Small electronics shops keep asking us for a benchtop soldering robot. They hand-solder connectors, cable ends and through-hole parts, and can't find people to do it all day. One operator should load fixtures while the machine feeds wire and solders. I expect about 300 a year. Aim for a works cost of €1,900 complete, with no more than €20,000 for tooling.

Fixtures are up to 160 x 160 mm, weigh up to 8 kg and stand up to 50 mm tall with their parts. The tip has to reach all of that, and the tool must turn at least 270 degrees. For loading, there must be at least 50 mm between fixture and tip, seen from above. Speeds: 500 mm/s across the work, 200 mm/s up and down, 600 degrees/s turning. Some customers will hang their own tool on it, up to 3 kg. Hit the same spot within 0.2 mm, and never press a pad with more than 10 N, even if a board sits 3 mm high. Changing the iron's lean by 10 degrees mustn't mean teaching the whole job again.

It takes standard 500 g reels (62 mm across, 50 long, 20 bore) and wire from 0.4 to 1.2 mm, and must notice when wire runs out or jams. Tips run at 400 °C and need cleaning between joints without the operator; the shops have air at 5 bar or more. Solder balls get everywhere, so keep them out of the works. People teach it standing beside it, without a PC. One stop button kills motors and heater, and the hot tip must not drop. Supply is 230 V, rated 500 W. The base gets 600 x 650 mm of bench (moving parts and loose cords may reach past it), 900 mm of height, and two people must be able to lift it: 55 kg at most.

## Design

**What the fixture asks of the strokes**

I need four motions: two across the work, one vertical, and one that turns the tool. The tip may stand 27 mm off the turning axis, so covering a 160 mm fixture at every angle takes 80 + 27 = 107 mm each way from its middle. Sideways, the turning axis must also come over a tip cleaner on the left, 201 mm from the middle. That makes 201 + 107 = 308 mm. Front to back, loading takes 80 + 27 + 50 = 157 mm one way and the fixture's far edge 107 mm the other, 264 mm in all. Both axes get 330 mm between buffers, so they share rails, motors, belts and idlers.

**The table moves and the bridge stands still**

A moving bridge would leave the fixture at rest, but would carry columns, beam and head, some 20 kg by estimate. At 60 N that gives 3 m/s². A moving table with saddle and full fixture weighs about 9.5 kg and gets 6.3 m/s² from the same drive. A jointed arm would need stiff reducers that the cost aim can't bear. So the table runs front to back and the head runs along a fixed bridge. The 185 mm long table sweeps 515 mm, inside the 535 mm deep base.

The frame is a 10 mm aluminium base plate, two hollow 38 x 80 mm columns and a beam. Four M8 bolts hold each column end. Dowels square the bridge to the table's bed, and 10 mm side frames brace the columns.

**Belts across, a screw upright**

A 10 mm lead screw would have to turn at 3,000 rpm for 500 mm/s, where a stepper has little torque left. A 20-tooth, 3 mm pitch pulley moves 60 mm a turn and needs 500 rpm. Half of a 1.2 N m motor's holding torque gives 0.6 / 0.00955 = 63 N; I count on 60. The head with a 3 kg tool is about 12 kg, so it gets 5 m/s² and reaches full speed in 25 mm.

Each belt axis has two miniature 15 mm rails, 60 mm apart, with one long block each. With 12 kg hanging 100 mm ahead of the beam, the blocks see 12 x 9.81 x 0.1 / 0.06 = 196 N as a pair, against 6.37 kN each.

Vertically, the choice turns on the power cut. A 0.3 N m brake on that belt pulley would hold only 31 N, and slide and tool weigh about 50 N. On a ball screw of 10 mm lead it holds 2π x 0.3 / 0.01 = 188 N. The screw turns at 1,200 rpm for 200 mm/s. A third of its motor's 0.55 N m still gives 115 N; I count on 100 after friction.

**A long shaft under two bearings**

The tool turns on a 15 mm shaft of 42CrMo4, driven 3:1 by belt from a 0.42 N m motor. At half torque that is 0.63 N m. Two 6001 bearings stand 39 mm apart, and the tip hangs 344 mm below the lower one. With 4 kg at the tip, 27 mm off the axis, and 5 m/s², the moment is 20 N x 0.344 m + 39 N x 0.027 m = 7.9 N m. The 11.4 mm relief at the lower bearing's shoulder sees 7,900 / 145 mm³ = 54 MPa before its notch.

A third bearing in the head's floor would fight the other two, because the floor doesn't travel with the slide. The shaft therefore passes through a 22 mm hole with 3.5 mm clear all round. Pins stop it at 167 degrees each way; the controller keeps it within 150.

**Leaning the iron about its own tip**

A simple pivot on the holder would move the tip whenever the lean changes. Instead, an aluminium plate has a curved slot whose centre is the tip. Two dowels slide in it and allow 17.5 to 30.5 degrees. The plate also slides 29 mm sideways, which can bring the tip onto the turning axis.

The iron rides on a small rail, sprung over 6 mm between metal stops. A board that sits 3 mm high then pushes against the spring and not against the vertical drive.

**Wire, reel and cleaning**

A toothed roller of tool steel pushes the wire, with a grooved roller sprung against it, and a PTFE tube leads it to a needle at the tip. A ring sensor sees the wire end. The outlet guide gives way by up to 3 mm when wire jams, and trips a microswitch. Liner and needle are changed with the wire size.

For cleaning, a sponge needs wetting and a brush needs a motor. Air is already there, so a jet blows across the tip into a folded box that lifts off for emptying.

**What €20,000 of tooling allows**

Moulded or cast housings would use up the budget. Panels and metal covers are 1.5 mm sheet, cut and, where they need it, folded; the two base shells are punched, which also forms their louvres. Plates and brackets are milled from 6061, with shapes that need one or two set-ups, and a jig for cross holes. Columns and beam are extruded, which puts the columns' screw ports, slots and cable duct in for the price of dies. Only the shells of the teaching pendant are moulded, in ABS with 2.5 mm walls and 1.5 degrees of draft, because they are held in the hand. Its grip is 76 mm wide.

Motors, rails, screw, belts, iron, heater controller and 24 V supply are bought. The steppers run without encoders, which also serves the cost.

**Power, stop and cables**

A 350 W, 24 V supply feeds five drivers and the motion board; a separate controller heats the 150 W iron. The latching stop button drops a two-pole relay that cuts drivers and heater, and it lets the brake close.

The harness climbs inside the left column and crosses to the head in a 20 x 40 mm chain. A smaller chain inside the head follows the vertical stroke. Iron cord and wire tube hang in free loops. Foam strips between deck and bed, the table's cover and narrow carriage slots are there to keep solder out.

**Building and servicing**

Columns, frames and risers go on the base plate first, then the electrics. The table axis is built aside and set in. The beam and its covers follow, then the head unit, then the shells and the other covers. Iron, feeder, reel and pendant come last. The 24 V supply lifts out upward on its tray, and the table's motor slides out to the rear with its pulley.

**Check against the brief**

- Fixture reach: met; 107 mm needed, at least 129 mm there on every side.
- 50 mm height: met, with 60 mm under the raised tip. The stroke is 103 mm, and the rest serves shorter tools.
- Loading: met. The fixture's rear edge comes 88 mm clear of the tip at its nearest angle. The table takes one fixture, so while the machine solders, the operator fills a second one beside it; how fast they swap on their M4 screws is to be tested.
- Turning: met, 300 degrees.
- 8 kg fixture: met; at the table's side edge it loads a block by 80 x 0.09 / 0.06 = 120 N, plus its share of the weight. At the front edge the two blocks share 80 x 0.093 = 7.4 N m, and each should bear about 57.
- 3 kg tool: met for strength. Tripled for the notch, the shaft's 54 MPa make 162, against some 300 that 42CrMo4 bears in reversed bending even unhardened. If all its mass sits at tip height, the shaft may ring at about 16 Hz by estimate, so such tools want gentler ramps.
- Speeds: the gearing gives them; torque at speed is to be tested.
- 0.2 mm: to be tested. A full motor step is 0.3 mm, so this rests on microstepping, and the shaft gives about 0.03 mm per newton at the tip.
- 10 N on the pad: the force is to be tested; I estimate 5 to 8 N. The tip's place is missed on high boards. The iron gives way along its lean, so on a board 3 mm high the tip also slides 3 x tan 20° = 1.1 mm sideways, which is beyond the 0.2 mm asked. The small rail must stand upright, between the shaft's clamp and the slotted plate, and its spring be worked out anew for the added weight.
- Change of lean: to be tested. The range is 30.5 - 17.5 = 13 degrees, so a change of 10 fits. From 21 degrees the iron could lean only 9.5 further, so it leaves the works set to 20, which leaves 10.5. The dowels' 0.04 mm play can move the tip by 0.3 mm either way, so one point should be checked afterwards.
- Wire sizes: the rollers take 0.3 to 1.6 mm, but the liner drawn has a 1 mm bore and the needle 1.2, so 1.2 mm wire is missed until a wider pair is added. Running out: to be tested with the thinnest wire. Jams: to be tested, and missed below about 0.6 mm, where I expect the wire to buckle before the switch trips. Thin wire needs its own, softer spring at the outlet guide, worked out from the buckling load at 0.4 mm; whether the wire tube's pull then trips the switch as the tool moves is to be tested.
- Reel: met; its 20 mm bore runs on a 19.8 mm axle.
- Teaching without a PC: the pendant has the keys and screen for it; its software is to be tested. People stand beside moving axes and a hot tip, so it must get an enabling switch, and guarding for normal running must be worked out.
- 400 °C at the tip, its cleaning with the shop's 5 bar regulated to 4, and keeping solder out of the works: to be tested.
- Stop: met. A plain 16 mm button at the end of the row would be easily missed in an emergency, and the ferrite on the pendant's cord would hang in front of it. So the stop is a latching red mushroom head, 40 mm across, at the yellow panel's left end, 210 mm from the nearest other button.
- Falling tip: to be tested. The brake holds it, but it may sink a little before the brake closes.
- 500 W: to be tested. The supplies could give 350 + 150 W, but the loads take less. With the forces counted on above, at full speed, the axes need 87 W; motors and drivers lose some 90 W by estimate, the motion board and what it feeds take 22 W, and the iron 150 W. That draws 349 / 0.85 = 411 W at 85% efficiency.
- Size: met, 510 x 594 mm over louvres, sockets and stop button, without plugs, and 804 mm high.
- Mass: 48 kg by estimate, to be weighed.
- €1,900, and €20,000 for tooling: not costed. Shared axes, sheet covers, open-loop motors and few moulds serve them, but parts, labour, dies and moulds must be priced before release.

The model that follows has neither the upright rail, the spring for thin wire, the liner and needle for thick wire nor the enabling switch and guarding yet; all must be made before release.

design.py (build123d, millimetres) builds the pieces and their assembly, and ends with product, the parts list, where each made piece names the folder of its shop programs. Its other words: bodies: what moves as one, the first standing still; joins: how the copies of a body hold; joints: a tree, each at 0 in the pose drawn; stops: copies that meet at the end of a range; couples: gears, screws, belts and cables; followers: pushed along until they touch; springs: their two ends; cables: drawn only; order: each copy with the way it comes from, and how far; show: about six seconds of the product at work; slings: cloth or cord fast to two bodies; carries: the load of its use; yearly: how many are made in a year; spec: the ratings, loads, sizes and flows of such a product; drives: what moves each axis; tools: tool points with their payload; unit: two parts of one bought reducer or screw. Part 1 of 5:

FILE: design.py
"""Four-axis benchtop soldering robot: table Y, head X, tool Z and R, and a wire feeder."""

import math
from collections import Counter, defaultdict
from functools import cache

from build123d import *


RIGHT, LEFT, BACK, FRONT, UP, DOWN = (1, 0, 0), (-1, 0, 0), (0, 1, 0), (0, -1, 0), (0, 0, 1), (0, 0, -1)
SIDES = (1, -1)
CUT = Mode.SUBTRACT


def grid(xs, ys, zs):
    """A pattern of points; each coordinate is one value or several."""
    xs, ys, zs = (v if isinstance(v, (tuple, list, range)) else (v,) for v in (xs, ys, zs))
    return [(x, y, z) for x in xs for y in ys for z in zs]


def pair(half, middle=0):
    return middle - half, middle + half


def polar(radius, degrees):
    return radius * math.cos(math.radians(degrees)), radius * math.sin(math.radians(degrees))


def chain_pins(pitch, headings):
    return [tuple(sum(polar(pitch, h)[i] for h in headings[:k]) for i in (0, 1)) for k in range(len(headings) + 1)]


# Sheet, threads and holes
SHEET, BEND_R, SEAM = 1.5, 1.5, 0.3
BEND = SHEET + BEND_R
PITCH = {2: 0.4, 3: 0.5, 4: 0.7, 5: 0.8, 6: 1, 8: 1.25}
CORE = {2: 1.6, 3: 2.5, 4: 3.3, 5: 4.2, 6: 5, 8: 6.8}
CLEAR = {2: 2.4, 3: 3.4, 4: 4.5, 5: 5.5, 6: 6.6, 8: 9}
HEAD_BORE = {3: 6.5, 4: 8, 5: 10}
CLINCH_HOLE, STUD_HOLE = {3: 4.2, 4: 5.4}, 4
LEAD_IN, REAM_STOCK, REAM_SHORT = 0.4, 0.2, 0.5
BEARING_FIT, SCREW_FIT = 0.01, 0.007  # interference of a bearing's ring: M7 in a bore, m5 on the R shaft; k5 on the ball screw
DOWEL_FIT = 0.02  # a dowel is pressed into one piece, and slips into an H7 hole in the other
MILL_R = 4.5  # inside corners of milled outlines

# Base
BASE_W, BASE_D, DECK_Z = 500, 535, 140
FOOT_D, FOOT_H = 30, 20
PLATE_T = 10
PLATE_Z = FOOT_H + PLATE_T
INNER_X, INNER_Y, INNER_Z = BASE_W / 2 - SHEET, BASE_D - SHEET, DECK_Z - SHEET
FEET = grid(pair(228), 35, 0) + grid(pair(180), 512, 0)
SHELL_SCREW_Y = (15, 135, 275, 420)
SHELL_EDGE_X, SHELL_EARTH = 51, (115, 56)  # the earth stud is flush and painted over
SEAL_T, SEAL_H, SEAL_UPSTAND = 3, 25, 2  # foam between each shell and the Y bed keeps solder scrap out of the base and off the rails
LOUVRE_L, LOUVRE_W, LOUVRE_H, LOUVRE_Y, LOUVRE_Z = 90, 14, 5, 190, (37, 72, 107)

# Columns and side frames
COLUMN_W, COLUMN_D, COLUMN_WALL, COLUMN_END_WALL = 38, 80, 3, 4
COLUMN_X, COLUMN_Y = INNER_X - COLUMN_W, INNER_Y - COLUMN_D / 2  # inner face, middle
SHELL_NOTCH = (COLUMN_X - 0.5, COLUMN_Y - COLUMN_D / 2 - 0.5)
PORT_X, PORT_Y, PORT_WEB = (14, 30), pair(20), 16  # screw ports; the T-slots lie in line with them
SLOT_MOUTH, SLOT_LIP, SLOT_W, SLOT_DEPTH = 6.2, 2, 11.5, 6.5
HARNESS_WINDOW_W, HARNESS_WINDOW_Z = 22, (104, 131)
COLUMN_SCREW_X, COLUMN_SCREW_Z = 6, (185, 450)
FRAME_T, FRAME_RIM = 10, 20
FRAME_X = COLUMN_X - FRAME_T / 2
FRAME_SCREW_Y, FRAME_BOLT_Z, FRAME_END_Z = (25, 130, 300, 445), (50, 120), (62, 108)
FRAME_WINDOWS = ((40, 115), (145, 250), (345, 430))
RISER_Y, RISER_W, RISER_T, RISER_SCREW_X = (110, 225, 425), 92, 12, pair(32)
FRAME_DOWEL_D, FRAME_DOWEL_L, FRAME_DOWEL_DEPTH = 5, 16, 9  # they square X to Y
COLUMN_DOWELS, DOWEL_RIB, RISER_DOWEL_X = grid(sum(PORT_X) / 2, pair(32), 0), 10, pair(18)

# Front panel; its fittings are placed across, and down the slope from the top edge
PANEL_TOP, PANEL_LEAN, PANEL_TUCK = 26, 8, 16
PANEL_Z = FOOT_H - SHEET
PANEL_FOOT = PANEL_TOP + (DECK_Z - PANEL_Z) * math.tan(math.radians(PANEL_LEAN))
PANEL = Pos(0, -PANEL_TOP, DECK_Z) * Rot(90 - PANEL_LEAN, 0, 0)
PANEL_SCREWS, PANEL_EARTH = grid((-180, -60, 60, 180), 8, PANEL_Z), (40, -12, PANEL_Z)
BUTTONS, BUTTON_HOLE = grid((*range(20, 181, 40), -190), -33, 0), 16.2  # the last is the stop button, alone at the left end
ROCKERS, ROCKER_CUT = grid((-125, 70, 130), -106, 0), (19.2, 13)
PENDANT_PORT = (187, -108, 0)
DISPLAY_AT, DISPLAY_CUT = (-100, -53, 0), (48, 34)
KNOB_AT, HEATER_KEYS, KEY_CUT = (41, 0, 0), grid(41, pair(16), 0), (18, 5)  # from the display's middle
DISPLAY_POSTS, DISPLAY_POST_H = grid((-30, 58), pair(21), 0), 10
DSUB_9, DSUB_37, DSUB_CUT_H = 25, 63.5, 11.4  # screw pitches and cut-out height of IEC 60807-3 connectors

# Rear panel; its fittings are placed as seen from behind
REAR = Pos(0, BASE_D, 0) * Rot(90, 180, 0)
FAN_AT, FAN_S, FAN_T, FAN_PITCH = (100, 75, 0), 60, 25, 50
INLET_AT, INLET_CUT, INLET_PITCH = (-165, 105, 0), (27.5, 32), 40  # IEC 60320 C14 with fuse
EARTH_AT, AIR_AT = (-120, 110, 0), (-57, 42, 0)
IO_AT, SERIAL_AT, START_AT = (-90, 78, 0), (-70, 110, 0), (-165, 68, 0)
REAR_SCREWS = grid(pair(FRAME_X), FRAME_END_Z, 0) + grid((-140, 0, 140), FOOT_H + PLATE_T / 2, 0)

# Electrics on the base plate: middle of each unit, and its screws from there
EAR_T = 3
SUPPLY_AT, SUPPLY_SIZE, SUPPLY_SCREWS = (132, 365), (115, 215, 30), grid(pair(25), pair(75), 0)
TRAY_EAR, TRAY_SCREWS = 15, grid(pair(50), pair(115), 0)
BAR_AT, BAR_SIZE, BAR_SCREWS, BAR_WAYS = (58, 185), (8, 40, 10), grid(0, pair(25), 0), range(-15, 16, 6)  # earth bar
DRIVER_X, DRIVER_Y, DRIVER_SIZE, DRIVER_SCREWS = -125, range(248, 417, 42), (100, 34, 60), grid(pair(56), 0, 0)  # X, R, Z, feed, Y
HEATER_AT, HEATER_SIZE, HEATER_SCREWS = (-125, 125), (126, 145, 60), grid(pair(50), pair(78), 0)
FILTER_AT, FILTER_SIZE, FILTER_SCREWS = (130, 490), (50, 28, 22), grid(pair(30), 0, 0)
RELAY_AT, RELAY_SIZE, RELAY_SCREWS = (85, 195), (34, 52, 30), grid(0, pair(31), 0)
STRIP_AT, STRIP_SIZE, STRIP_SCREWS = (160, 195), (46, 16, 14), grid(pair(16), 0, 0)
VALVE_AT, REGULATOR_AT, AIR_SCREWS, AIR_Z = (57, 395), (57, 465), grid(0, pair(9), 0), 12
BOARD_AT, BOARD_SIZE, BOARD_SCREWS, BOARD_POST_H, BOARD_T = (125, 90), (130, 100), grid((-60, 0, 60), pair(45), 0), 10, 1.6
BOARD_PLUGS = {  # keyed sockets: x, y and number of pins
    **{f"{axis} driver": (-50 + 14 * k, 34, 4) for k, axis in enumerate(("X", "R", "Z", "Feed", "Y"))}, "Relay": (20, 34, 2), "Valve": (30, 34, 3), "Power": (42, 34, 2),
    "IO": (58, 22, 8), "Serial": (58, 2, 3), "Start": (58, -10, 2), "Pendant": (58, -25, 4), "Fan": (-58, 4, 3), "X home": (-58, -7, 3), "Head": (-58, -24, 7),
    "Brake": (-58, 15, 2), "Y home": (-46, -34, 3), "Air": (-34, -34, 2), **{f"Button {k + 1}": (-22 + 10 * k, -34, 2) for k in range(5)}, "Stop": (30, -34, 4),
}

# Belt axes X and Y, in their own frame: x along the rails toward the motor, z up from the rails' seat
RAIL_L, RAIL_W, RAIL_H, RAIL_PITCH, RAIL_SINK, RAIL_Y = 410, 15, 10, 40, 4.5, pair(30)  # miniature 15 rail
BLOCK_L, BLOCK_W, BLOCK_H, BLOCK_SCREWS = 58.8, 32, 16, grid(pair(12.5), pair(12.5), 0)  # long block
STROKE = 165  # each way from the middle, to the buffers
RAIL_SCREW_X = range(-180, 181, RAIL_PITCH)
BED_T, CHANNEL_W, CHANNEL_D, SHOULDER_H = 12, 40, 4, 2
SEAT_Y = (RAIL_Y[0] - RAIL_W / 2, RAIL_Y[1] + RAIL_W / 2 + 1)  # the master rail lies against its shoulder, the other floats
MOTOR_X, IDLER_X, SWITCH_X, PULLEY_SLOT = 223.5, -219, -194, 25  # for a belt 945 long
BELT_PITCH, BELT_W, BELT_Z, PULLEY_TEETH = 3, 15, 7, 20  # HTD 3M, set to 38 N a run, 19 from the motor's flange
BELT_LAND, BELT_BACK, BELT_TOOTH = 0.38, 0.8, 1
PULLEY_R = PULLEY_TEETH * BELT_PITCH / (2 * math.pi)
PULLEY_HUB, PULLEY_FACE, PULLEY_FLANGE = 7, 16, 1
PULLEY_Z = BELT_Z - PULLEY_FACE / 2 - PULLEY_FLANGE - PULLEY_HUB
NEMA23_S, NEMA23_L, NEMA23_PILOT, NEMA23_SCREWS = 56.4, 56, 38.1, grid(pair(23.57), pair(23.57), 0)  # NEMA 23 face
NEMA17_S, NEMA17_PILOT, NEMA17_SCREWS = 42.3, 22, grid(pair(15.5), pair(15.5), 0)  # NEMA 17 face
MOTOR_SHAFT_L, Z_MOTOR_SHAFT_L = 24, 18
IDLER_PLATE_SIZE, IDLER_PLATE_T, IDLER_SLOT, TENSION_SCREWS, TENSION = (24, 42), 6, 18, grid(0, pair(15), 0), 2
BUFFER_D, BUFFER_H, BUFFER_M, BUFFER_STUD = 20, 15, 6, 10
SWITCH_SCREWS, SWITCH_LEAD, SWITCH_HOLE, SWITCH_BASE_T = grid(12, pair(3.5), 0), (4.5, 0, 0), 5, 4  # from the light beam
CARRIAGE_L, CARRIAGE_T, SCREW_SINK = 70, 10, 3.5
STOP_T, STOP_W, STOP_H, STOP_Y = 10, 22, 26, 35  # a block that holds its buffer end-on to the carriage
STOP_SCREWS, STOP_BUFFER = grid(-STOP_T / 2, pair(6.5), 0), (0, 0, BLOCK_H + CARRIAGE_T / 2)
BELT_STOPS = [Pos(-side * (STROKE + CARRIAGE_L / 2 + BUFFER_H), STOP_Y, 0) * Rot(0, 0, 90 - 90 * side) for side in SIDES]
CLAMP_X, CLAMP_Y, CLAMP_H, CLAMP_SLIT, CLAMP_SCREWS = (-1.5, 34.5), (-13.5, 3), 19, 1.2, grid((6, 27), -2.5, 0)
FLAG_AT, FLAG_D, FLAG_L = (SWITCH_X + STROKE - 0.5, 0, 0), 3, 20  # it cuts the beam 2 before the buffer, and still does so at it
FLAG_HOLE = FLAG_D - DOWEL_FIT
IDLER_SLEEVE, IDLER_WASHER_T, IDLER_SPACER_L = (6.1, 8), 2, 8

# Y axis
Y_AXIS = Pos(0, 276, 127) * Rot(0, 0, 90)
Y_AT = 15  # the table, from mid-travel
BED_W = 98
BED_X = (SHEET - Y_AXIS.position.Y, INNER_Y - Y_AXIS.position.Y)
BED_SCREWS = grid([y - Y_AXIS.position.Y for y in RISER_Y], pair(14), -CHANNEL_D)
BED_DOWELS = grid([y - Y_AXIS.position.Y for y in RISER_Y[::2]], 0, -CHANNEL_D)
RISER_H, RISER_EAR = Y_AXIS.position.Z - BED_T - PLATE_Z, (10, 10)
SHELL_LIP = DECK_Z - PLATE_Z - RISER_H
END_BLOCK_T, END_BLOCK_H, END_BLOCK_SCREW_Y = 12, 26, pair(42)
END_BLOCK_X = (BED_X[0] + END_BLOCK_T / 2, BED_X[1] - END_BLOCK_T / 2)
Y_COVER_W, Y_COVER_Z, Y_COVER_SKIRT, Y_COVER_SCREW_X, Y_COVER_SCREW_Z = 108, 172, 17, pair(20), 147
TABLE_SIZE, TABLE_T, TABLE_Z, TABLE_SCREWS = (185, 180), 10, 184, grid(pair(28), pair(64), 0)
FIXTURE_HOLES = grid(pair(75), pair(75), 0)  # M4, for the work's fixture
SADDLE_W, SADDLE_WALL = 140, 12
SADDLE_H = TABLE_Z - TABLE_T - Y_AXIS.position.Z - BLOCK_H

# Bridge and X axis
BRIDGE_Y, BRIDGE_Z, BRIDGE_H = 410, 475, 120
BRIDGE_TOP = BRIDGE_Z + BRIDGE_H
X_AXIS = Pos(-15, 445, BRIDGE_Z + BRIDGE_H / 2) * Rot(90, 0, 0)  # off centre, so that the tip reaches the dross box
X_AT = 51  # the carriage, from mid-travel
HEAD_SHIFT = -21  # the head, from the carriage's middle, so that the R axis comes over the dross box
BEAM_X = pair(INNER_X, -X_AXIS.position.X)
BEAM_HALF = BRIDGE_H / 2 - SHEET
BEAM_FOOT_T, BEAM_CAP_T, BEAM_CAP_D, BEAM_NOTCH = 10, 6, 27, (34, 7)
BEAM_FOOT_D = INNER_Y - X_AXIS.position.Y
COLUMN_H = BRIDGE_Z + SHEET - PLATE_Z
HARNESS_HOLE = 22
FRONT_COVER_D, FRONT_COVER_LIP = 55, 8.2
END_SCREW_Y, END_SCREW_Z = 451, (490, 562)
TOP_STRIP_Y, TOP_SLOT_X = (429.8, 458), 234
TOP_SCREW_X, TOP_SCREW_Y = (-205, -70, 70, 205), (451, 466)
BOTTOM_SCREWS = grid((-190, -70, 70, 190), TOP_SCREW_Y[0], BRIDGE_Z)
BRIDGE_REAR_SCREWS = grid((-180, -60, 60, 180), BASE_D, BRIDGE_Z + SHEET + BEAM_FOOT_T / 2)
ARM_Y, ARM_W, ARM_H, ARM_SCREWS = (62, 78), 92, 23, grid(pair(40), pair(70), 0)  # the carriage's arms above and below the cover

# Cable chain
CHAIN_PITCH, CHAIN_H, CHAIN_W, CHAIN_WALL, CHAIN_BAR = 35, 20, 40, 1.5, 2.5
CHAIN_TURN = [22.5, 67.5, 112.5, 157.5]
CHAIN_HEADINGS = [0] * 7 + CHAIN_TURN + [180] * 2
CHAIN_AT = (-124, COLUMN_Y, BRIDGE_TOP + CHAIN_H / 2)
CHAIN_PINS = chain_pins(CHAIN_PITCH, CHAIN_HEADINGS)
CHAIN_END_L, CHAIN_SCREWS = 24, grid(-18, pair(8), CHAIN_BAR - CHAIN_H / 2)
BRIDGE_GROMMET, GROMMET_HOLE, SMALL_GROMMET_HOLE = (-170, COLUMN_Y, BRIDGE_TOP), 35, 12

# Head, from the R axis at its underside
HEAD = Pos(X_AXIS.position.X + X_AT + HEAD_SHIFT, 306, 453)
HEAD_W, HEAD_H, HEAD_FRONT, HEAD_BACK, HEAD_R = 100, 275, -22, 100, 8
HEAD_REAR, HEAD_REAR_Z = 145, 178  # the cable box above the bridge
HEAD_IN = HEAD_W / 2 - SHEET
HEAD_DOOR_Y = 60  # seam in the left side, where the brake can't fold a deeper channel
BACK_T, HEAD_FLOOR_T, HEAD_ROOF_T = 10, 5, 6
BACK_Y = HEAD_BACK - BACK_T
HEAD_SCREW_Z, HEAD_END_SCREW_X = (22, 110, 240), pair(30)
REAR_TAB, REAR_TAB_SCREWS = 15, grid(pair(43), HEAD_BACK + SHEET, 168.5)
REAR_TOP_SCREWS = grid(pair(35), HEAD_REAR, HEAD_H - HEAD_ROOF_T / 2)
HEAD_GROMMET, FEED_GROMMET = (-22, HEAD_REAR, 243.5), (HEAD_W / 2, 128, 257)
IRON_SOCKET, SPARE_SOCKET = (HEAD_W / 2, 120, 228), (-HEAD_W / 2, 2, 188)
BACK_WINDOW_X, BACK_WINDOW_Z = (-36, -12), (233, 254)
CHAIN_ARM_X, CHAIN_ARM_Y, CHAIN_ARM_SCREWS = (5, 45), 210, grid((15, 35), HEAD_REAR, 214)
HEAD_STRIP = Pos(10, HEAD_BACK, 194) * Rot(-90, 0, 0)  # sensor terminals
CHAIN_TOP_END = Pos(CHAIN_AT) * Pos(CHAIN_PINS[-1][0], 0, CHAIN_PINS[-1][1])
CHAIN_ARM_Z = CHAIN_TOP_END.position.Z - CHAIN_H / 2 - HEAD.position.Z
CHAIN_NOTCH_X, CHAIN_NOTCH_Y = CHAIN_TOP_END.position.X - HEAD.position.X - 2, 160  # the arm ends short of the chain's last pin

# Z axis, fully up
Z_RAIL_L, Z_RAIL_SCREW_X = 180, range(-80, 81, RAIL_PITCH)
Z_RAIL = Location(Plane((-26, BACK_Y, 113), x_dir=UP, z_dir=FRONT))
Z_TRAVEL = 103  # between the buffers, which have 4 more to give; 100 from the home switch
Z_BLOCK = Z_RAIL * Pos(Z_TRAVEL / 2, 0, 0)
Z_SWITCH = Z_RAIL * Pos(90, 14.5, 0)
SCREW_X, SCREW_Y, SCREW_D, SCREW_LEAD, SCREW_END_Z = 24, 68, 12, 10, 2.5
NUT_D, NUT_L, NUT_FLANGE_T, NUT_SCREWS = 24, 40, 10, [(*polar(16, a), 0) for a in (45, 135, 225, 315)]
NUT_WELL, NUT_WELL_DEPTH = (42, 32), 3.5  # in the head's floor
SUPPORT_Z, SUPPORT_T, SUPPORT_W = 157, 12, 36
Z_SPACER = (8.1, 11, 3)  # bore, outside, length
BRACKET_Z, BRACKET_T, BRACKET_W, BRACKET_SCREW_X = 198, 8, 42, pair(4.5)
BRACKET_SCREW_Z = (SUPPORT_Z + SUPPORT_T / 2, BRACKET_Z + BRACKET_T / 2)
BRACKET_DOWEL_X, BRACKET_DOWEL_D, BRACKET_DOWEL_L = pair(11), 3, 16  # they line the motor up with the screw
FLOOR_DOWELS, FLOOR_DOWEL_DEPTH, FLOOR_DOWEL_PLAY = grid(pair(22), BACK_Y + BACK_T / 2, HEAD_FLOOR_T), 12, 0.2  # two more of that size locate the head's floor
COUPLING_Z, COUPLING_L, COUPLING_SCREWS = 177.5, 20, grid(3, -6, (3.5, 16.5))
BRAKE_D, BRAKE_L = 39, 14  # on the Z motor; its 0.3 N m hold 190 N on the screw without power
SHELF_Z, SHELF_T = 133, 12  # top face
SLIDE_X, SLIDE_H, SLIDE_SCREW_X = (-44, 2), 75, (-30, -10)
SLIDE_Y = BACK_Y - BLOCK_H
Z_STOP = Location(Plane((-22, BACK_Y, SHELF_Z + SLIDE_H + BUFFER_H), x_dir=DOWN, z_dir=FRONT))
SHELF_BUFFER = (-10, 52, HEAD_FLOOR_T + BUFFER_H + Z_TRAVEL - SHELF_Z)  # lands on the head's floor

# The Z chain hangs from the motor's bracket and leads the R unit's cables
Z_CHAIN_PITCH, Z_CHAIN_H, Z_CHAIN_W, Z_CHAIN_BAR = 20, 12, 16, 2
Z_CHAIN_HEADINGS = [0] * 5 + CHAIN_TURN + [180] * 3
Z_CHAIN_PINS = chain_pins(Z_CHAIN_PITCH, Z_CHAIN_HEADINGS)
Z_CHAIN = Location(Plane((30, SCREW_Y - BRACKET_W / 2 - Z_CHAIN_H / 2, 190), x_dir=DOWN, z_dir=FRONT))
Z_CHAIN_END = Z_CHAIN * Pos(Z_CHAIN_PINS[-1][0], 0, Z_CHAIN_PINS[-1][1])
Z_CHAIN_END_L, Z_CHAIN_SCREWS = 16, grid(-12, pair(3.5), Z_CHAIN_BAR - Z_CHAIN_H / 2)
CHAIN_LUG_X, CHAIN_LUG_T, CHAIN_LUG_Z = 38, 6, (19, 33)  # on the R housing

# R axis
HOUSING_S, HOUSING_H, HOUSING_BORE, HOUSING_SCREWS = 36, 45, 28, grid(pair(13.5), pair(13.5), 0)  # 6001 bearings
R_BEARING_W, R_CAP_HOLE, R_PILOT = 8, 23, 2  # the lower bearing stands so deep in the shelf, and centres the housing
R_FOOT_Z, R_SPACER_L = SHELF_Z - R_PILOT, HOUSING_H + R_PILOT - 2 * R_BEARING_W
R_NIP = 0.06  # the outer spacer is so much longer than its room and than the inner one
R_SPACER, R_INNER_SPACER = (24, HOUSING_BORE - 0.1, R_SPACER_L + R_NIP), (12.1, 16, R_SPACER_L)
R_PLATE_Z, R_PLATE_T = SHELF_Z + HOUSING_H, 5
R_TEETH, R_MOTOR_TEETH, R_CENTRES, R_BEARING_ANGLE = 48, 16, 45.9, 120  # GT2 belt of 79 teeth
R_MOTOR_AT = polar(R_CENTRES, R_BEARING_ANGLE)
R_PULLEY_Z, R_PULLEY_FACE, R_TOP = 187, 7, 211.5
SHAFT_D, SHAFT_END = 15, -60
R_SHAFT = [(0, SHAFT_END), (6.5, SHAFT_END), (SHAFT_D / 2, SHAFT_END + 1), (SHAFT_D / 2, R_FOOT_Z), (5.7, R_FOOT_Z), (5.7, R_FOOT_Z + 1.5), (6, R_FOOT_Z + 1.5),
           (6, R_PULLEY_Z - 0.8), (5.2, R_PULLEY_Z), (3.99, R_PULLEY_Z), (3.99, R_TOP - 0.5), (3.5, R_TOP), (0, R_TOP)]
R_THREAD_Z = (R_PULLEY_Z, R_PLATE_Z - 0.5)  # M12 x 1 for the lock nut
R_SEAT_D, R_SEAT_Z = 12 + BEARING_FIT, (R_FOOT_Z + 1.5, R_PLATE_Z - 1.5)  # m5
R_FLAT_X, R_FLAT_Z = -3.4, (R_PULLEY_Z + 0.5, R_TOP)  # it clocks pulley and vane to the shaft's cross pins
R_PIN_D, R_PIN_L, CLAMP_PIN_Z = 4, 20, -12
R_STOP_X, R_STOP_Z, R_STOP_REACH = -17.5, 116.5, 19  # a pin in the shaft meets one in the shelf at 167 degrees each way
FLOOR_HOLE = 22  # the shaft leaves the head through it without touching
R_POST_X, R_POST_Y, R_POST_H, R_POST_SCREWS = (26, 34), (-7, 21), 36, grid(30, (0, 14), 0)
VANE_R, VANE_T, VANE_HUB_D, VANE_H, VANE_SCREW_Z = 19, 1.5, 15, 8.5, -5
R_SWITCH = Location(Plane((R_POST_X[0], 0, R_TOP - VANE_T / 2), x_dir=BACK, z_dir=LEFT))

# Soldering head. The iron's frame has its origin in the tip's point, which is the arc's centre, and z along the iron
CLAMP_BLOCK_X, CLAMP_BLOCK_Y, CLAMP_BLOCK_Z, SLIT = (-15, 18), (-12, 16), (-33, -8), 1.2
PINCH_AT = (11.5, CLAMP_BLOCK_Y[0], -24.5)
TIP_X, TIP_Z = -27, -209
TIP_X_RANGE = (TIP_X, 2)  # the arc plate slides on the clamp's tongue; at 0 the tip lies on the R axis
ARC_R, ARC_T, ARC_ANGLES, ARC_SLOT = (179, 205), 6, (50, 98), (52, 72)
ARC_Y, ARC_MID = CLAMP_BLOCK_Y[1], sum(ARC_R) / 2
ARC_SCREW_X, GROOVE_W, GROOVE_DEPTH, TONGUE_H, ARC_PLAY = (-10.5, 11.5), 8, 2, 1.8, 0.04
ARC_SCREWS = grid(ARC_SCREW_X, ARC_Y, TIP_Z + ARC_MID)
IRON_LEAN, IRON_D = 20, 16
IRON = HEAD * Pos(TIP_X, 0, TIP_Z) * Rot(0, IRON_LEAN, 0)
SLEEVE_Z, ELEMENT_Z, TIP_L, IRON_NUT_Z, IRON_BODY_Z, IRON_CAP_Z, IRON_TOP, IRON_CORD_Z = 14, 25, 45, 54, 66, 150, 178, 159
FLOAT_RAIL_L, FLOAT_RAIL_SIZE, FLOAT_RAIL_SCREW_X = 55, (12, 8), (-7.5, 17.5)  # miniature 12 rail
FLOAT_BLOCK_L, FLOAT_BLOCK_W, FLOAT_BLOCK_H, FLOAT_SCREWS = 45.4, 27, 13, grid(pair(10), pair(10), 0)  # long block, 36 N m
FLOAT_TRAVEL, FLOAT_SINK = 6, 3
HOLDER_X, HOLDER_Y, HOLDER_Z, HOLDER_EAR = (-11, 22), (-12, ARC_Y), (100, 142), (6.5, 161)
HOLDER_PINCH = grid(14, HOLDER_Y[0], (109, 133))
FLOAT_RAIL = Location(Plane((13, HOLDER_Y[1], 132.5), x_dir=UP, z_dir=BACK))
FLOAT_BLOCK = FLOAT_RAIL * Pos(FLOAT_TRAVEL / 2, 0, 0)
FLOAT_BASE_X, FLOAT_BASE_T, FLOAT_HEAD_T, FLOAT_WEB_T = (-4, 30), 6, 6.5, 8
FLOAT_LUG_Y, FLOAT_LUG_Z = 12, (98, 104)  # the holder rests on it
TILT_SCREWS, TILT_DOWELS = ([(x, ARC_Y, z) for x, z in (polar(ARC_MID, a) for a in pair(half, 86))] for half in (1.4, 3.5))
TILT_DOWEL_D, TILT_DOWEL_L = 5, 12
FLOAT_SPRING, FLOAT_SPRING_AT = (4, 0.45, 18), (4, HOLDER_Y[1] - HOLDER_EAR[0] / 2, HOLDER_EAR[1])  # outside, wire, fitted length; its pocket's mouth
ARM_Z, ARM_T, ARM_X, ARM_PINCH_X, ARM_BAR, ARM_RING = 81, 9, (-45, 20), 15.5, 12, 23
ROD_X, ROD_D, ROD_Z, ROD_L = -38, 5, 36, 60
NEEDLE_ROD = [(0, 0), (2, 0), (ROD_D / 2, 0.5), (ROD_D / 2, ROD_L - 0.5), (2, ROD_L), (0, ROD_L)]
SWIVEL_SIZE, SWIVEL_Z = (10, (-6, 10), 12), 43
NEEDLE_LEAN, NEEDLE_TIP, NEEDLE_GRIP, NEEDLE_L = 60, (-12, 0, 9), 46, 28  # the wire meets the tip 3 above its point
NEEDLE = Pos(NEEDLE_TIP) * Rot(0, -NEEDLE_LEAN, 0)
NEEDLE_HOLDER = [(1, 20), (1.8, 20), (2.48, 24), (2.48, 52), (4, 52), (4, 58), (3, 60), (1, 60)]
SWIVELS = [Pos(ROD_X, 0, SWIVEL_Z), NEEDLE * Pos(0, 0, NEEDLE_GRIP)]
LINK_SPAN = SWIVELS[1].position - SWIVELS[0].position

# Wire feeder, from the motor's axis on the body's outer face
FEEDER_D, FEEDER_Y, FEEDER_Z, FEEDER_T = 50, (-24, 36), (-41, 29), 8
FEEDER_AT = Pos(HEAD_W / 2 + FEEDER_D, 22, 173)
FEEDER = HEAD * FEEDER_AT
FEEDER_MOUNTS, FEEDER_SCREW_Y = grid(-FEEDER_D, (-13, 25), (-30, 18)), (-7, 26)
FEEDER_GROMMET, FEEDER_CLIP = (-36, FEEDER_Y[1], 0), Location(Plane((-27.5, FEEDER_Y[1], -28), x_dir=RIGHT, z_dir=BACK))
WIRE_X, WIRE_Y, WIRE_D = 12, 8.3, 0.8
ROLLER_D, ROLLER_MODULE, ROLLER_TEETH = 16, 0.5, 30
ROLLER_HUB, ROLLER_Z, ROLLER_SCREW_Z = 13, pair(2.5, WIRE_X), 5
DRIVE_ROLLER = [(2.5, 1), (ROLLER_HUB / 2, 1), (ROLLER_HUB / 2, ROLLER_Z[0]), (ROLLER_D / 2, ROLLER_Z[0]), (ROLLER_D / 2, ROLLER_Z[1]), (2.5, ROLLER_Z[1])]
PINCH_GROOVE, WIRE_BITE = 0.1, 0.1  # the sprung roller follows wire of 0.3 to 1.6; liner and needle are changed with the wire
PINCH_Y = ROLLER_D + WIRE_D - PINCH_GROOVE - WIRE_BITE
FEED_MOTOR_SCREWS = [(0, y, z) for y, z, _ in NEMA17_SCREWS]
PINCH_ROLLER = [(5 - BEARING_FIT / 2, -2), (8, -2), (8, -0.5), (8 - PINCH_GROOVE, -0.5), (8 - PINCH_GROOVE, 0.5), (8, 0.5), (8, 2), (5 - BEARING_FIT / 2, 2)]
LUG_H, LUG_Y, INLET_LUG_Z, OUTLET_LUG_Z = 18, pair(6, WIRE_Y), (19, 24), ((-18, -13), (FEEDER_Z[0] + SHEET, -35))
UPPER_LUG_Y = (-2, 12)  # clear of a motor screw
LEVER_PIVOT, PIVOT_D, PIVOT_L = (22.5, -11), 4, 10  # a shoulder screw
LEVER_X, LEVER_TAIL, LEVER_SWING = (0.1, 9.5), (16, 22, 34), (-8.1, 2.75)
LEVER_STOP_Y, LEVER_STOP_Z, LEVER_STOP_H = (26, 31), (11, 17), 8
PINCH_SPRING, PINCH_SPRING_AT, PRESSURE_SCREW_L = (6, 0.6, 15), (6.3, LEVER_TAIL[1], 21.5), 30  # 17 N on the wire as set
WIRE_SENSOR_Z, WIRE_SENSOR_SCREW = (10, 18), (17, -2, 14)
INLET_GUIDE = [(1, -5), (2, -5), (2.5, -4.5), (2.5, -1.5), (1.9, -1.5), (1.9, 0), (6, 0), (6, 3), (3, 3), (3, 9.5), (2.5, 10), (1, 10)]
OUTLET_GUIDE = [(1.25, -58), (3.5, -58), (4, -57.5), (4, -42), (2.48, -42), (2.48, -9), (2.2, -6.5), (1.75, -6.5), (1.25, -7.37)]
TUBE_THREAD = 6  # the PTFE tube, 4 x 2, is screwed so deep into an M4 thread at each end
LINER_D = 1.8  # PTFE, bore 1; flared into the outlet guide's mouth, it runs through the tube to the needle
GUIDE_BORE, DOG_D, DOG_T, JAM_TRAVEL = 5, 14, 6, 3
DOG_Z = OUTLET_LUG_Z[0][0] - DOG_T
JAM_SPRING = (7, 0.5, DOG_Z - OUTLET_LUG_Z[1][1])  # it gives at 1.5 to 2.3 N
JAM_PAD_H, JAM_PAD_Y, JAM_SWITCH_AT, JAM_SWITCH_SCREWS = 8, (10, 28), (8, 21.3, -31.5), grid(0, pair(3.25), -1.5)
FEEDER_LEAD_HOLE, FEEDER_LEAD_D = (0, -15, -30), 8
GUARD_POSTS, GUARD_POST_H, GUARD_T, GUARD_Y, GUARD_Z = [(0, -6, -21), (0, 29, -21)], 20, 3, (-11, 36), (-27, 9)

# Spool
SPOOL_D, SPOOL_L, SPOOL_BORE, SPOOL_FLANGE = 62, 50, 20, 2
SPOOL_AT = HEAD * Pos(27, 14, HEAD_H)
STAND_W, STAND_D, STAND_H, STAND_CORNER, AXLE_Z, STAND_SCREWS = 38, 86, 59, 12, 45, grid(0, (20, 66), 0)
AXLE = SPOOL_AT * Pos(0, STAND_D - SHEET, AXLE_Z) * Rot(90, 0, 0)
AXLE_L, AXLE_NECK, AXLE_SCREW_L, COLLAR_T, COLLAR_D = STAND_D - 2 * SHEET, 12, 10, 5, 28
AXLE_CLIP_Z, AXLE_CLIP = 77, (9, 18.5, 1.1)  # DIN 6799: groove, outside, thickness
DRAG_SPRING = (15, 1, AXLE_CLIP_Z - SPOOL_L - COLLAR_T)
AXLE_GROOVE = (AXLE_CLIP_Z - 0.05, AXLE_CLIP_Z + AXLE_CLIP[2])
SPOOL_AXLE = [(0, 0), (8.9, 0), (9.9, 1), (9.9, SPOOL_L - 1.5), (5.9, SPOOL_L - 1.5), (5.9, AXLE_L - 0.5), (5.4, AXLE_L), (0, AXLE_L)]

# Dross box, from the middle of its seat on the deck
DROSS = Pos(-209.5, 302, DECK_Z)
SEAT_SIZE, SEAT_T, SEAT_RECESS = (63, 116), 10, 2
BOX_SIZE, BOX_Y, BOX_LOW, BOX_HIGH, BOX_LIP, BOX_CHEEK = (55, 88), -9, 45, 74, 9, 12
SEAT_SCREWS = grid(-FRAME_X - DROSS.position.X, (-35, 20), SEAT_T - SEAT_RECESS)
JET_AT, JET_Z, JET_DIP, JET_YAW, JET_H, JET_HOLE = (16, -38, 0), 47, 5, 6, 52, 12  # inside the box, it blows across the tip at the high rear wall
JET_WAY = Vector(BACK).rotate(Axis.X, -JET_DIP).rotate(Axis.Z, JET_YAW)
SEAT_FLOOR, JET_D, JET_SPIGOT = SEAT_T - SEAT_RECESS, 10, 8
AIR_JET = [(0, 0), (3.5, 0), (3.985, 0.5), (3.985, SEAT_FLOOR), (JET_D / 2, SEAT_FLOOR), (JET_D / 2, JET_H - 1), (4, JET_H), (0, JET_H)]

# Pendant, from the middle of its plug end
PENDANT = Pos(187, 52, DECK_Z)
PENDANT_L, PENDANT_W, GRIP_W, GRIP_L, FLARE_L, PENDANT_H = 198, 124, 76, 104, 20, 28
PENDANT_WALL, PENDANT_SPLIT, PENDANT_EDGE, PENDANT_PLUG_Z = 2.5, 7, 4, 16
PENDANT_BOSSES, PENDANT_BOARD_Z = grid(pair(27), 34, 0) + grid(pair(27), 112, 0) + grid(pair(50), 185, 0), 11
PENDANT_SINK, KEYPAD_TAIL_Y, PENDANT_LEAD_Y = 9, 100, 36
DRAFT, BOSS_ROOT_R, PENDANT_LIP, PENDANT_CEILING = 1.5, 0.7, 1.5, PENDANT_H - 3
PENDANT_FRONT = Pos(0, 0, PENDANT_SPLIT) * Rot(90 - DRAFT, 0, 0) * Pos(0, PENDANT_PLUG_Z - PENDANT_SPLIT, 0)
PENDANT_BOARD = [(33, 27), (33, 110), (56, 130), (56, 190), (-56, 190), (-56, 130), (-33, 110), (-33, 27)]
SCREEN_Y, SCREEN_SIZE, BEZEL_SIZE, BEZEL_T = 157, (66, 42), (112, 58), 1
KEYPAD_Y, KEYPAD_SIZE, KEY_PITCH, KEY_COUNT = 66, (64, 112), (12, 13.5), (5, 8)
FERRITE = Location(Plane((215, -58, 139), z_dir=(11, -8, -33)))
FERRITE_D, FERRITE_L, CORD_D = 20, 34, 6

# Catalogue sizes of bought parts
IDLER_BEARING, Z_BEARING, PINCH_BEARING, FLANGE_T, LOCK_NUT_H = (6, 13, 5), (8, 19, 6), (3, 10, 4), 1.5, 6.5  # 686, F698, 623
LOCK_SCREW_Z, Z_LOCK_NUT, R_LOCK_NUT = 4, (8, 14, 11), (12, 17, 16.5)  # thread, flats, nose
Z_MOTOR_L, R_MOTOR_L, FEED_MOTOR_L, MOTOR_SOCKET = 48, 40, 34, (4, 5)
PULLEY_HUB_D, R_PITCH = 16, 2
HEATER_TERMINAL_Y, AIR_BODY_H, AIR_PORT_Y, VALVE_H = 60, 18, 22, 45
BUTTON_DEPTH, ROCKER_DEPTH, SOCKET_DEPTH, INLET_DEPTH, DSUB_DEPTH, DSUB_PLUG_L, JACK_POST_H = 26, 16, 10, 24, 9, 46, 5
IRON_PLUG_CORD, IRON_CORD_REACH, COIL_D, JAM_SWITCH_T = (22, 0, 21), 12, 52, 5.8
CLIP_REACH, CLIP_T, WASHER_T = 7.5, 2, 0.8
MAINS_D, POWER_D, MOTOR_D, MULTI_D, STEP_D, HOME_D, SENSOR_D, CORE_D, TUBE_D = 2.4, 2.8, 4.5, 5, 4, 3, 2, 1.3, 4

CAP, BUTTON, SUNK, GRUB, TAPPING = "ISO4762", "ISO7380", "ISO10642", "ISO4026", "TAPPING"
SCREWS = {  # set screws, and all screws on pieces that move, go in with medium thread locker
    "Column bolt": (CAP, 8, 25), "Frame screw": (CAP, 5, 20), "Slot screw": (CAP, 5, 16), "Bed screw": (BUTTON, 5, 12), "Unit screw": (CAP, 4, 10),
    "Supply screw": (BUTTON, 4, 6), "Strip screw": (CAP, 3, 10), "Valve screw": (CAP, 3, 25), "Board screw": (BUTTON, 3, 6), "Rail screw": (CAP, 3, 12),
    "Motor screw": (CAP, 5, 16), "Tension screw": (CAP, 4, 14), "Idler bolt": (CAP, 6, 35), "Switch screw": (CAP, 3, 10), "Block screw": (CAP, 3, 10),
    "Belt clamp screw": (CAP, 3, 12), "End block screw": (CAP, 4, 35), "Table screw": (SUNK, 5, 20), "Cover screw": (BUTTON, 4, 8),
    "Short cover screw": (BUTTON, 4, 6), "Head cover screw": (BUTTON, 3, 6), "Head plate screw": (SUNK, 4, 12), "Head bolt": (CAP, 5, 30),
    "Bracket screw": (CAP, 4, 12), "Small motor screw": (CAP, 3, 8), "Z motor screw": (CAP, 3, 12), "Ball nut screw": (BUTTON, 4, 20), "Shelf screw": (CAP, 5, 20),
    "Housing screw": (CAP, 4, 60), "Post screw": (BUTTON, 3, 10), "Set screw": (GRUB, 3, 4), "Pinch screw": (CAP, 4, 16), "Arc screw": (CAP, 4, 12),
    "Float screw": (CAP, 3, 6), "Float rail screw": (CAP, 3, 8), "Floor screw": (BUTTON, 4, 12), "Arm screw": (CAP, 3, 12), "Link screw": (CAP, 3, 6),
    "Pulley screw": (GRUB, 4, 4), "Roller screw": (BUTTON, 3, 10), "Sensor screw": (CAP, 3, 20), "Microswitch screw": (CAP, 2, 10), "Guard screw": (BUTTON, 3, 8),
    "Seat screw": (SUNK, 4, 16), "Fan screw": (BUTTON, 4, 30), "Inlet screw": (BUTTON, 3, 8), "Chain screw": (BUTTON, 3, 8),
    "Coupling screw": (CAP, 2.5, 8), "Pendant screw": (TAPPING, 2.9, 13), "Stop screw": (CAP, 4, 35), "Clip screw": (BUTTON, 3, 6), "Jet screw": (GRUB, 4, 10),
}


# ---------------------------------------------------------------- features

HOLES = []  # every hole and slit, for the machine programs


def moved(place, points):
    """A pattern as it lies after a placement or a shift."""
    place = place if isinstance(place, Location) else Pos(*place)
    return [tuple((place * Pos(p)).position) for p in points]


def radial(way, radius, z):
    return way[0] * radius, way[1] * radius, z


def facing(way, points):
    return [Location(Plane(p, z_dir=way)) for p in points]


def outline(corners):
    """A face through corners (u, v), or (u, v, radius) where it is rounded."""
    clockwise = sum(a[0] * b[1] - a[1] * b[0] for a, b in zip(corners, corners[1:] + corners[:1])) < 0
    face = Face(Wire.make_polygon([c[:2] for c in (corners[::-1] if clockwise else corners)]))
    for radius in {c[2] for c in corners if len(c) == 3 and c[2]}:
        face = face.fillet_2d(radius, [v for v in face.vertices() if any(c[2:] == (radius,) and math.dist(c[:2], (v.X, v.Y)) < 1e-6 for c in corners)])
    return face


def rectangle(us, vs, radius=0):
    return outline([(us[0], vs[0], radius), (us[1], vs[0], radius), (us[1], vs[1], radius), (us[0], vs[1], radius)])


def centred(size, middle=(0, 0), radius=0):
    return rectangle(pair(size[0] / 2, middle[0]), pair(size[1] / 2, middle[1]), radius)


def folded(points, radius=BEND_R):
    """The section of a bent sheet, which lies to the left of the points."""
    points = [Vector(*p) for p in points]
    ways = [(b - a).normalized() for a, b in zip(points, points[1:])]
    near, far = [], []
    for p, a, b in zip(points, ways[:1] + ways, ways + ways[-1:]):
        q, turn = p + Vector(-a.Y - b.Y, a.X + b.X) * (SHEET / (1 + a.dot(b))), a.cross(b).Z
        near.append((p.X, p.Y, (radius + SHEET * (turn > 0)) * (abs(turn) > 1e-6)))
        far.append((q.X, q.Y, (radius + SHEET * (turn < 0)) * (abs(turn) > 1e-6)))
    return outline(near + far[::-1])


def prism(axis, span, sketch, mode=Mode.ADD):
    """Extrudes a sketch drawn in (y, z), (x, z) or (x, y) over a span of the third axis."""
    plane, way = {"x": (Plane.YZ.offset(span[0]), RIGHT), "y": (Plane.XZ.offset(-span[0]), BACK), "z": (Plane.XY.offset(span[0]), UP)}[axis]
    extrude(plane * sketch, amount=span[1] - span[0], dir=way, mode=mode)


def block(xs, ys, zs, mode=Mode.ADD):
    with Locations((sum(xs) / 2, sum(ys) / 2, sum(zs) / 2)):
        Box(abs(xs[1] - xs[0]), abs(ys[1] - ys[0]), abs(zs[1] - zs[0]), mode=mode)


def turned(profile, mode=Mode.ADD):
    """Revolves a profile of (radius, z) about z."""
    revolve((Plane.XZ * outline(profile)).faces(), Axis.Z, mode=mode)


def sleeve(bore, outside, zs, mode=Mode.ADD):
    turned([(bore / 2, zs[0]), (outside / 2, zs[0]), (outside / 2, zs[1]), (bore / 2, zs[1])], mode)


def hexagon(flats):
    return outline([polar(flats / math.sqrt(3), 60 * k) for k in range(6)])


def boss(way, points, d, height):
    with Locations(*facing(way, points)):
        Cylinder(d / 2, height, align=(Align.CENTER, Align.CENTER, Align.MIN))


def pierce(way, points, d, depth=SHEET):
    """Round holes into the face that looks along way."""
    with Locations(*facing(way, points)):
        Cylinder(d / 2, depth, align=(Align.CENTER, Align.CENTER, Align.MAX), mode=CUT)


def mouth(way, points, d, wide):
    with Locations(*facing(way, points)):
        Cone(d / 2, wide / 2, (wide - d) / 2, align=(Align.CENTER, Align.CENTER, Align.MAX), mode=CUT)


def drill(way, points, d, depth, blind=False):
    pierce(way, points, d, depth)
    HOLES.append(dict(kind="drill", way=way, points=points, d=d, depth=depth, blind=blind))


def ream(way, points, d, depth, blind=False):
    """A reamed or bored hole with a lead-in; a blind one is drilled a little deeper."""
    pierce(way, points, d, depth)
    if blind:
        pierce(way, points, d - REAM_STOCK, depth + REAM_SHORT)
    mouth(way, points, d, d + 2 * LEAD_IN)
    HOLES.append(dict(kind="ream", way=way, points=points, d=d, depth=depth, blind=blind, mouth=d + 2 * LEAD_IN))


def recess(way, points, d, depth):
    """A round pocket that is milled."""
    with Locations(*facing(way, points)):
        Cylinder(d / 2, depth, align=(Align.CENTER, Align.CENTER, Align.MAX), mode=CUT)

def tap(way, points, m, depth, blind=False):
    """A blind thread has three pitches of core hole under it."""
    pierce(way, points, m, depth)
    if blind:
        pierce(way, points, CORE[m], depth + 3 * PITCH[m])
    HOLES.append(dict(kind="tap", way=way, points=points, d=m, depth=depth, blind=blind))


def flat_hole(way, points, d, depth):
    pierce(way, points, d, depth)
    HOLES.append(dict(kind="sink", way=way, points=points, d=d, depth=depth, blind=True))


def counterbore(way, points, m, depth, sink):
    drill(way, points, CLEAR[m], depth)
    flat_hole(way, points, HEAD_BORE[m], sink)


def countersink(way, points, m, depth):
    """For ISO 10642 heads."""
    drill(way, points, CLEAR[m], depth)
    mouth(way, points, CLEAR[m], 2.24 * m)
    HOLES[-1]["mouth"] = 2.24 * m


def saw_cut(xs, ys, zs):
    block(xs, ys, zs, CUT)


def slit(xs, ys, zs):
    saw_cut(xs, ys, zs)
    HOLES.append(dict(kind="slit", corners=list(zip(xs, ys, zs))))


def slots(points, width, travel, zs, angle=0):
    with BuildSketch(mode=Mode.PRIVATE) as slot:
        with Locations(*[p[:2] for p in points]):
            SlotCenterToCenter(travel, width, rotation=angle)
    prism("z", zs, slot.sketch, CUT)


def tray(xs, ys, x_walls, y_walls):
    """A sheet pan with its outside on z = 0. Each wall has its height, or 0; the walls at the ends of x close the corners."""
    def section(span, walls):
        return folded([(span[0], walls[0])] * bool(walls[0]) + [(span[0], 0), (span[1], 0)] + [(span[1], walls[1])] * bool(walls[1]))

    def within(span, walls, by):
        return span[0] + by * bool(walls[0]), span[1] - by * bool(walls[1])

    with BuildPart(mode=Mode.PRIVATE) as pan:
        prism("y", within(ys, y_walls, BEND), section(xs, x_walls))
        prism("x", within(xs, x_walls, BEND), section(ys, y_walls))
        for x, y, inward, x_wall, y_wall in zip(xs, ys, SIDES, x_walls, y_walls):
            if x_wall:
                block((x, x + inward * SHEET), ys, (BEND + SHEET, x_wall))
            if y_wall:
                block(within(xs, x_walls, SHEET + SEAM), (y, y + inward * SHEET), (BEND + SHEET, y_wall))
    return pan.part


def dsub_cutout(middle, pitch, depth=SHEET, mode=CUT):
    prism("z", (-depth, 0), centred((pitch - 6.2, DSUB_CUT_H), middle, 2), mode)
    with Locations(*moved(middle, grid(pair(pitch / 2), 0, -depth / 2))):
        Cylinder(1.6, depth, mode=mode)


def belt_axis_features():
    """What the Y bed and the X beam share: threads for rails, stops, motor, idler plate and home switch, the motor's pilot bore and the idler's slot."""
    web = BED_T - CHANNEL_D
    tap(UP, grid(RAIL_SCREW_X, RAIL_Y, 0), 3, BED_T)
    tap(UP, [p for stop in BELT_STOPS for p in moved(stop, STOP_SCREWS)], 4, BED_T)
    tap(UP, moved((MOTOR_X, 0, 0), NEMA23_SCREWS), 5, BED_T)
    drill(UP, [(MOTOR_X, 0, -CHANNEL_D)], NEMA23_PILOT + 0.1, web)
    tap(UP, moved((IDLER_X, 0, -CHANNEL_D), TENSION_SCREWS), 4, web)
    tap(UP, moved((SWITCH_X, 0, -CHANNEL_D), SWITCH_SCREWS), 3, web)
    drill(UP, moved((SWITCH_X, 0, -CHANNEL_D), [SWITCH_LEAD]), SWITCH_HOLE, web)
    slots([(IDLER_X, 0)], IDLER_SLOT, 2 * TENSION, (-BED_T, 0))


def carriage_features():
    """What the Y saddle and the X carriage share: holes for two blocks, the belt clamp and the home flag."""
    counterbore(UP, [p for y in RAIL_Y for p in moved((0, y, CARRIAGE_T), BLOCK_SCREWS)] + moved((0, 0, CARRIAGE_T), CLAMP_SCREWS), 3, CARRIAGE_T, SCREW_SINK)
    ream(UP, moved((0, 0, CARRIAGE_T), [FLAG_AT]), FLAG_HOLE, CARRIAGE_T)


COLUMNS = [Pos(side * COLUMN_X, COLUMN_Y, PLATE_Z) * Rot(0, 0, 90 - 90 * side) for side in SIDES]
COLUMN_BOLTS = [(x, y, 0) for place in COLUMNS for x, y, _ in moved(place, grid(PORT_X, PORT_Y, 0))]
PLATE_DOWELS = [(x, y, 0) for place in COLUMNS for x, y, _ in moved(place, COLUMN_DOWELS)] + grid(RISER_DOWEL_X, RISER_Y, 0)
BEAM_DOWELS = [p for place in COLUMNS for p in moved(place * Pos(0, 0, COLUMN_H), COLUMN_DOWELS) if p[1] > COLUMN_Y]
FRAME_SCREWS = grid(pair(FRAME_X), FRAME_SCREW_Y, 0) + grid(RISER_SCREW_X, RISER_Y, 0)
UNIT_SCREWS = ([p for y in DRIVER_Y for p in moved((DRIVER_X, y), DRIVER_SCREWS)] + moved(HEATER_AT, HEATER_SCREWS)
               + moved(FILTER_AT, FILTER_SCREWS) + moved(RELAY_AT, RELAY_SCREWS) + moved(BAR_AT, BAR_SCREWS))


# ---------------------------------------------------------------- base

def make_base_plate():
    with BuildPart() as plate:
        prism("z", (-PLATE_T, 0), rectangle(pair(INNER_X), (0, INNER_Y)))
        drill(UP, COLUMN_BOLTS, CLEAR[8], PLATE_T)
        drill(UP, FRAME_SCREWS, CLEAR[5], PLATE_T)
        ream(UP, PLATE_DOWELS, FRAME_DOWEL_D - DOWEL_FIT, PLATE_T)
        drill(UP, moved(SUPPLY_AT, SUPPLY_SCREWS), CLEAR[8], PLATE_T)  # room for the heads under the supply's tray
        tap(UP, FEET, 8, PLATE_T)
        tap(UP, UNIT_SCREWS + moved(SUPPLY_AT, TRAY_SCREWS) + moved((0, 0, -PANEL_Z), PANEL_SCREWS), 4, PLATE_T)
        tap(UP, moved(STRIP_AT, STRIP_SCREWS) + moved(BOARD_AT, BOARD_SCREWS) + moved(VALVE_AT, AIR_SCREWS) + moved(REGULATOR_AT, AIR_SCREWS), 3, PLATE_T)
        for side in SIDES:
            tap((side, 0, 0), grid(side * INNER_X, SHELL_SCREW_Y, -PLATE_T / 2), 4, 8, blind=True)
        tap(BACK, [(x, INNER_Y, z - PLATE_Z) for x, z, _ in REAR_SCREWS if z < PLATE_Z], 4, 8, blind=True)
    return plate.part


def make_side_frame():
    """Braces a column against the base plate and carries the deck; air from the louvres passes its windows."""
    height, faces = INNER_Z - PLATE_Z, pair(FRAME_T / 2)
    with BuildPart() as frame:
        prism("x", faces, rectangle((0, INNER_Y), (0, height)))
        for window in FRAME_WINDOWS:
            prism("x", faces, rectangle(window, (FRAME_RIM, height - FRAME_RIM), 10), CUT)
        prism("x", faces, rectangle(pair(HARNESS_WINDOW_W / 2, COLUMN_Y), [z - PLATE_Z for z in HARNESS_WINDOW_Z], 6.5), CUT)
        drill(RIGHT, moved((0, COLUMN_Y, -PLATE_Z), grid(faces[1], PORT_Y, FRAME_BOLT_Z)), CLEAR[5], FRAME_T)
        tap(DOWN, grid(0, FRAME_SCREW_Y, 0), 5, 12, blind=True)
        tap(BACK, grid(0, INNER_Y, [z - PLATE_Z for z in FRAME_END_Z]), 4, 8, blind=True)
        tap(UP, [(0, y, height) for _, y, _ in moved(DROSS, SEAT_SCREWS)], 4, 8, blind=True)
    return frame.part


def make_bed_riser():
    """Carries the Y bed, and on its ears the inner lips of the deck."""
    edge, ear, under = RISER_W / 2, RISER_W / 2 + RISER_EAR[0], RISER_H - RISER_EAR[1]
    half = [(edge, 0), (edge, under, 6.5), (ear, under), (ear, RISER_H)]
    with BuildPart() as riser:
        prism("y", pair(RISER_T / 2), outline(half + [(-c[0], *c[1:]) for c in half[::-1]]))
        tap(DOWN, grid(RISER_SCREW_X, 0, 0), 5, 12, blind=True)
        tap(UP, [(y, 0, RISER_H) for _, y, _ in BED_SCREWS[:2]], 5, 12, blind=True)
        ream(DOWN, grid(RISER_DOWEL_X, 0, 0), FRAME_DOWEL_D, FRAME_DOWEL_DEPTH, blind=True)
        ream(UP, [(0, 0, RISER_H)], FRAME_DOWEL_D, FRAME_DOWEL_DEPTH, blind=True)
    return riser.part


def make_supply_tray():
    """The supply is screwed to it from below, and comes out with it from above."""
    x, y = SUPPLY_SIZE[0] / 2, SUPPLY_SIZE[1] / 2
    half = [(x - TRAY_EAR, -y, 2), (x - TRAY_EAR, -y - TRAY_EAR, 2), (x, -y - TRAY_EAR, 2), (x, y + TRAY_EAR, 2), (x - TRAY_EAR, y + TRAY_EAR, 2), (x - TRAY_EAR, y, 2)]
    with BuildPart() as carrier:
        prism("z", (0, SHEET), outline(half + [(-c[0], -c[1], *c[2:]) for c in half]))
        pierce(DOWN, SUPPLY_SCREWS + TRAY_SCREWS, CLEAR[4])
    return carrier.part


def column_section():
    """Two T-slots in the inner face, four screw ports, two ribs for dowels, and a middle void for the harness."""
    inside, rib = (COLUMN_WALL, COLUMN_W - COLUMN_WALL), pair(DOWEL_RIB / 2, COLUMN_DOWELS[0][0])
    with BuildSketch(mode=Mode.PRIVATE) as section:
        add(rectangle((0, COLUMN_W), pair(COLUMN_D / 2), 2))
        add(rectangle(inside, pair(PORT_Y[1] - PORT_WEB / 2), 1), mode=CUT)
        for side in SIDES:
            y = side * PORT_Y[1]
            for span in ((inside[0], rib[0]), (rib[1], inside[1])):
                add(rectangle(span, sorted((y + side * PORT_WEB / 2, side * (COLUMN_D / 2 - COLUMN_END_WALL))), 1), mode=CUT)
            add(rectangle((0, SLOT_LIP), pair(SLOT_MOUTH / 2, y)), mode=CUT)
            add(rectangle((SLOT_LIP, SLOT_DEPTH), pair(SLOT_W / 2, y), 0.5), mode=CUT)
        with Locations(*grid(PORT_X, PORT_Y, 0)):
            Circle(CORE[8] / 2, mode=CUT)
    return section.sketch


def make_column():
    with BuildPart() as column:
        prism("z", (0, COLUMN_H), column_section())
        prism("x", (0, COLUMN_WALL), rectangle(pair(HARNESS_WINDOW_W / 2), [z - PLATE_Z for z in HARNESS_WINDOW_Z], 6.5), CUT)
        tap(DOWN, grid(PORT_X, PORT_Y, 0), 8, 18, blind=True)
        tap(UP, grid(PORT_X, PORT_Y, COLUMN_H), 8, 18, blind=True)
        ream(DOWN, COLUMN_DOWELS, FRAME_DOWEL_D, FRAME_DOWEL_DEPTH, blind=True)
        ream(UP, moved((0, 0, COLUMN_H), COLUMN_DOWELS), FRAME_DOWEL_D, FRAME_DOWEL_DEPTH, blind=True)
        for side in SIDES:
            tap((0, side, 0), grid(COLUMN_SCREW_X, side * COLUMN_D / 2, [z - PLATE_Z for z in COLUMN_SCREW_Z]), 4, COLUMN_END_WALL)
    return column.part


def make_column_cover():
    out, half = COLUMN_W + SHEET, COLUMN_D / 2 + SHEET
    with BuildPart() as cover:
        prism("z", (0, BRIDGE_Z - DECK_Z - SEAM), folded([(0, -half), (out, -half), (out, half), (0, half)]))
        for side in SIDES:
            pierce((0, side, 0), grid(COLUMN_SCREW_X, side * half, [z - DECK_Z for z in COLUMN_SCREW_Z]), CLEAR[4])
    return cover.part


def louvre_hood():
    """The room under one hood, which opens toward -y."""
    with BuildPart(mode=Mode.PRIVATE) as hood:
        prism("x", pair(LOUVRE_L / 2), outline([(-LOUVRE_W / 2, 0), (LOUVRE_W / 2, 0), (-LOUVRE_W / 2, LOUVRE_H)]))
        prism("y", pair(LOUVRE_W / 2), outline([(-LOUVRE_L / 2, 0), (LOUVRE_L / 2, 0), (LOUVRE_L / 2 - LOUVRE_H, LOUVRE_H), (LOUVRE_H - LOUVRE_L / 2, LOUVRE_H)]), Mode.INTERSECT)
    return hood.part


def make_right_shell():
    """Half the deck and one side, notched round the column; the deck's top is z = 0."""
    out = BASE_W / 2
    with BuildPart() as shell:
        prism("y", (0, BASE_D), folded([(out, FOOT_H - DECK_Z), (out, 0), (SHELL_EDGE_X, 0), (SHELL_EDGE_X, -SHELL_LIP)]))
        block((SHELL_NOTCH[0], out), (SHELL_NOTCH[1], BASE_D), (-BEND, 0), CUT)
        pierce(RIGHT, grid(out, SHELL_SCREW_Y, FOOT_H + PLATE_T / 2 - DECK_Z), CLEAR[4])
        pierce(RIGHT, [(out, SHELL_EARTH[0], SHELL_EARTH[1] - DECK_Z)], STUD_HOLE)
        hood = louvre_hood()
        for x, mode in ((out, Mode.ADD), (out - SHEET, CUT)):
            with Locations(*[Plane((x, LOUVRE_Y, z - DECK_Z), x_dir=BACK, z_dir=RIGHT) for z in LOUVRE_Z]):
                add(hood, mode=mode)
    return shell.part


def make_left_shell():
    other_hand = mirror(make_right_shell(), Plane.YZ)
    with BuildPart() as shell:
        add(other_hand)
        pierce(UP, [(x, y, 0) for x, y, _ in moved(DROSS, SEAT_SCREWS)], CLEAR[4])
        pierce(UP, [(x, y, 0) for x, y, _ in moved(DROSS, [JET_AT])], JET_HOLE)
    return shell.part
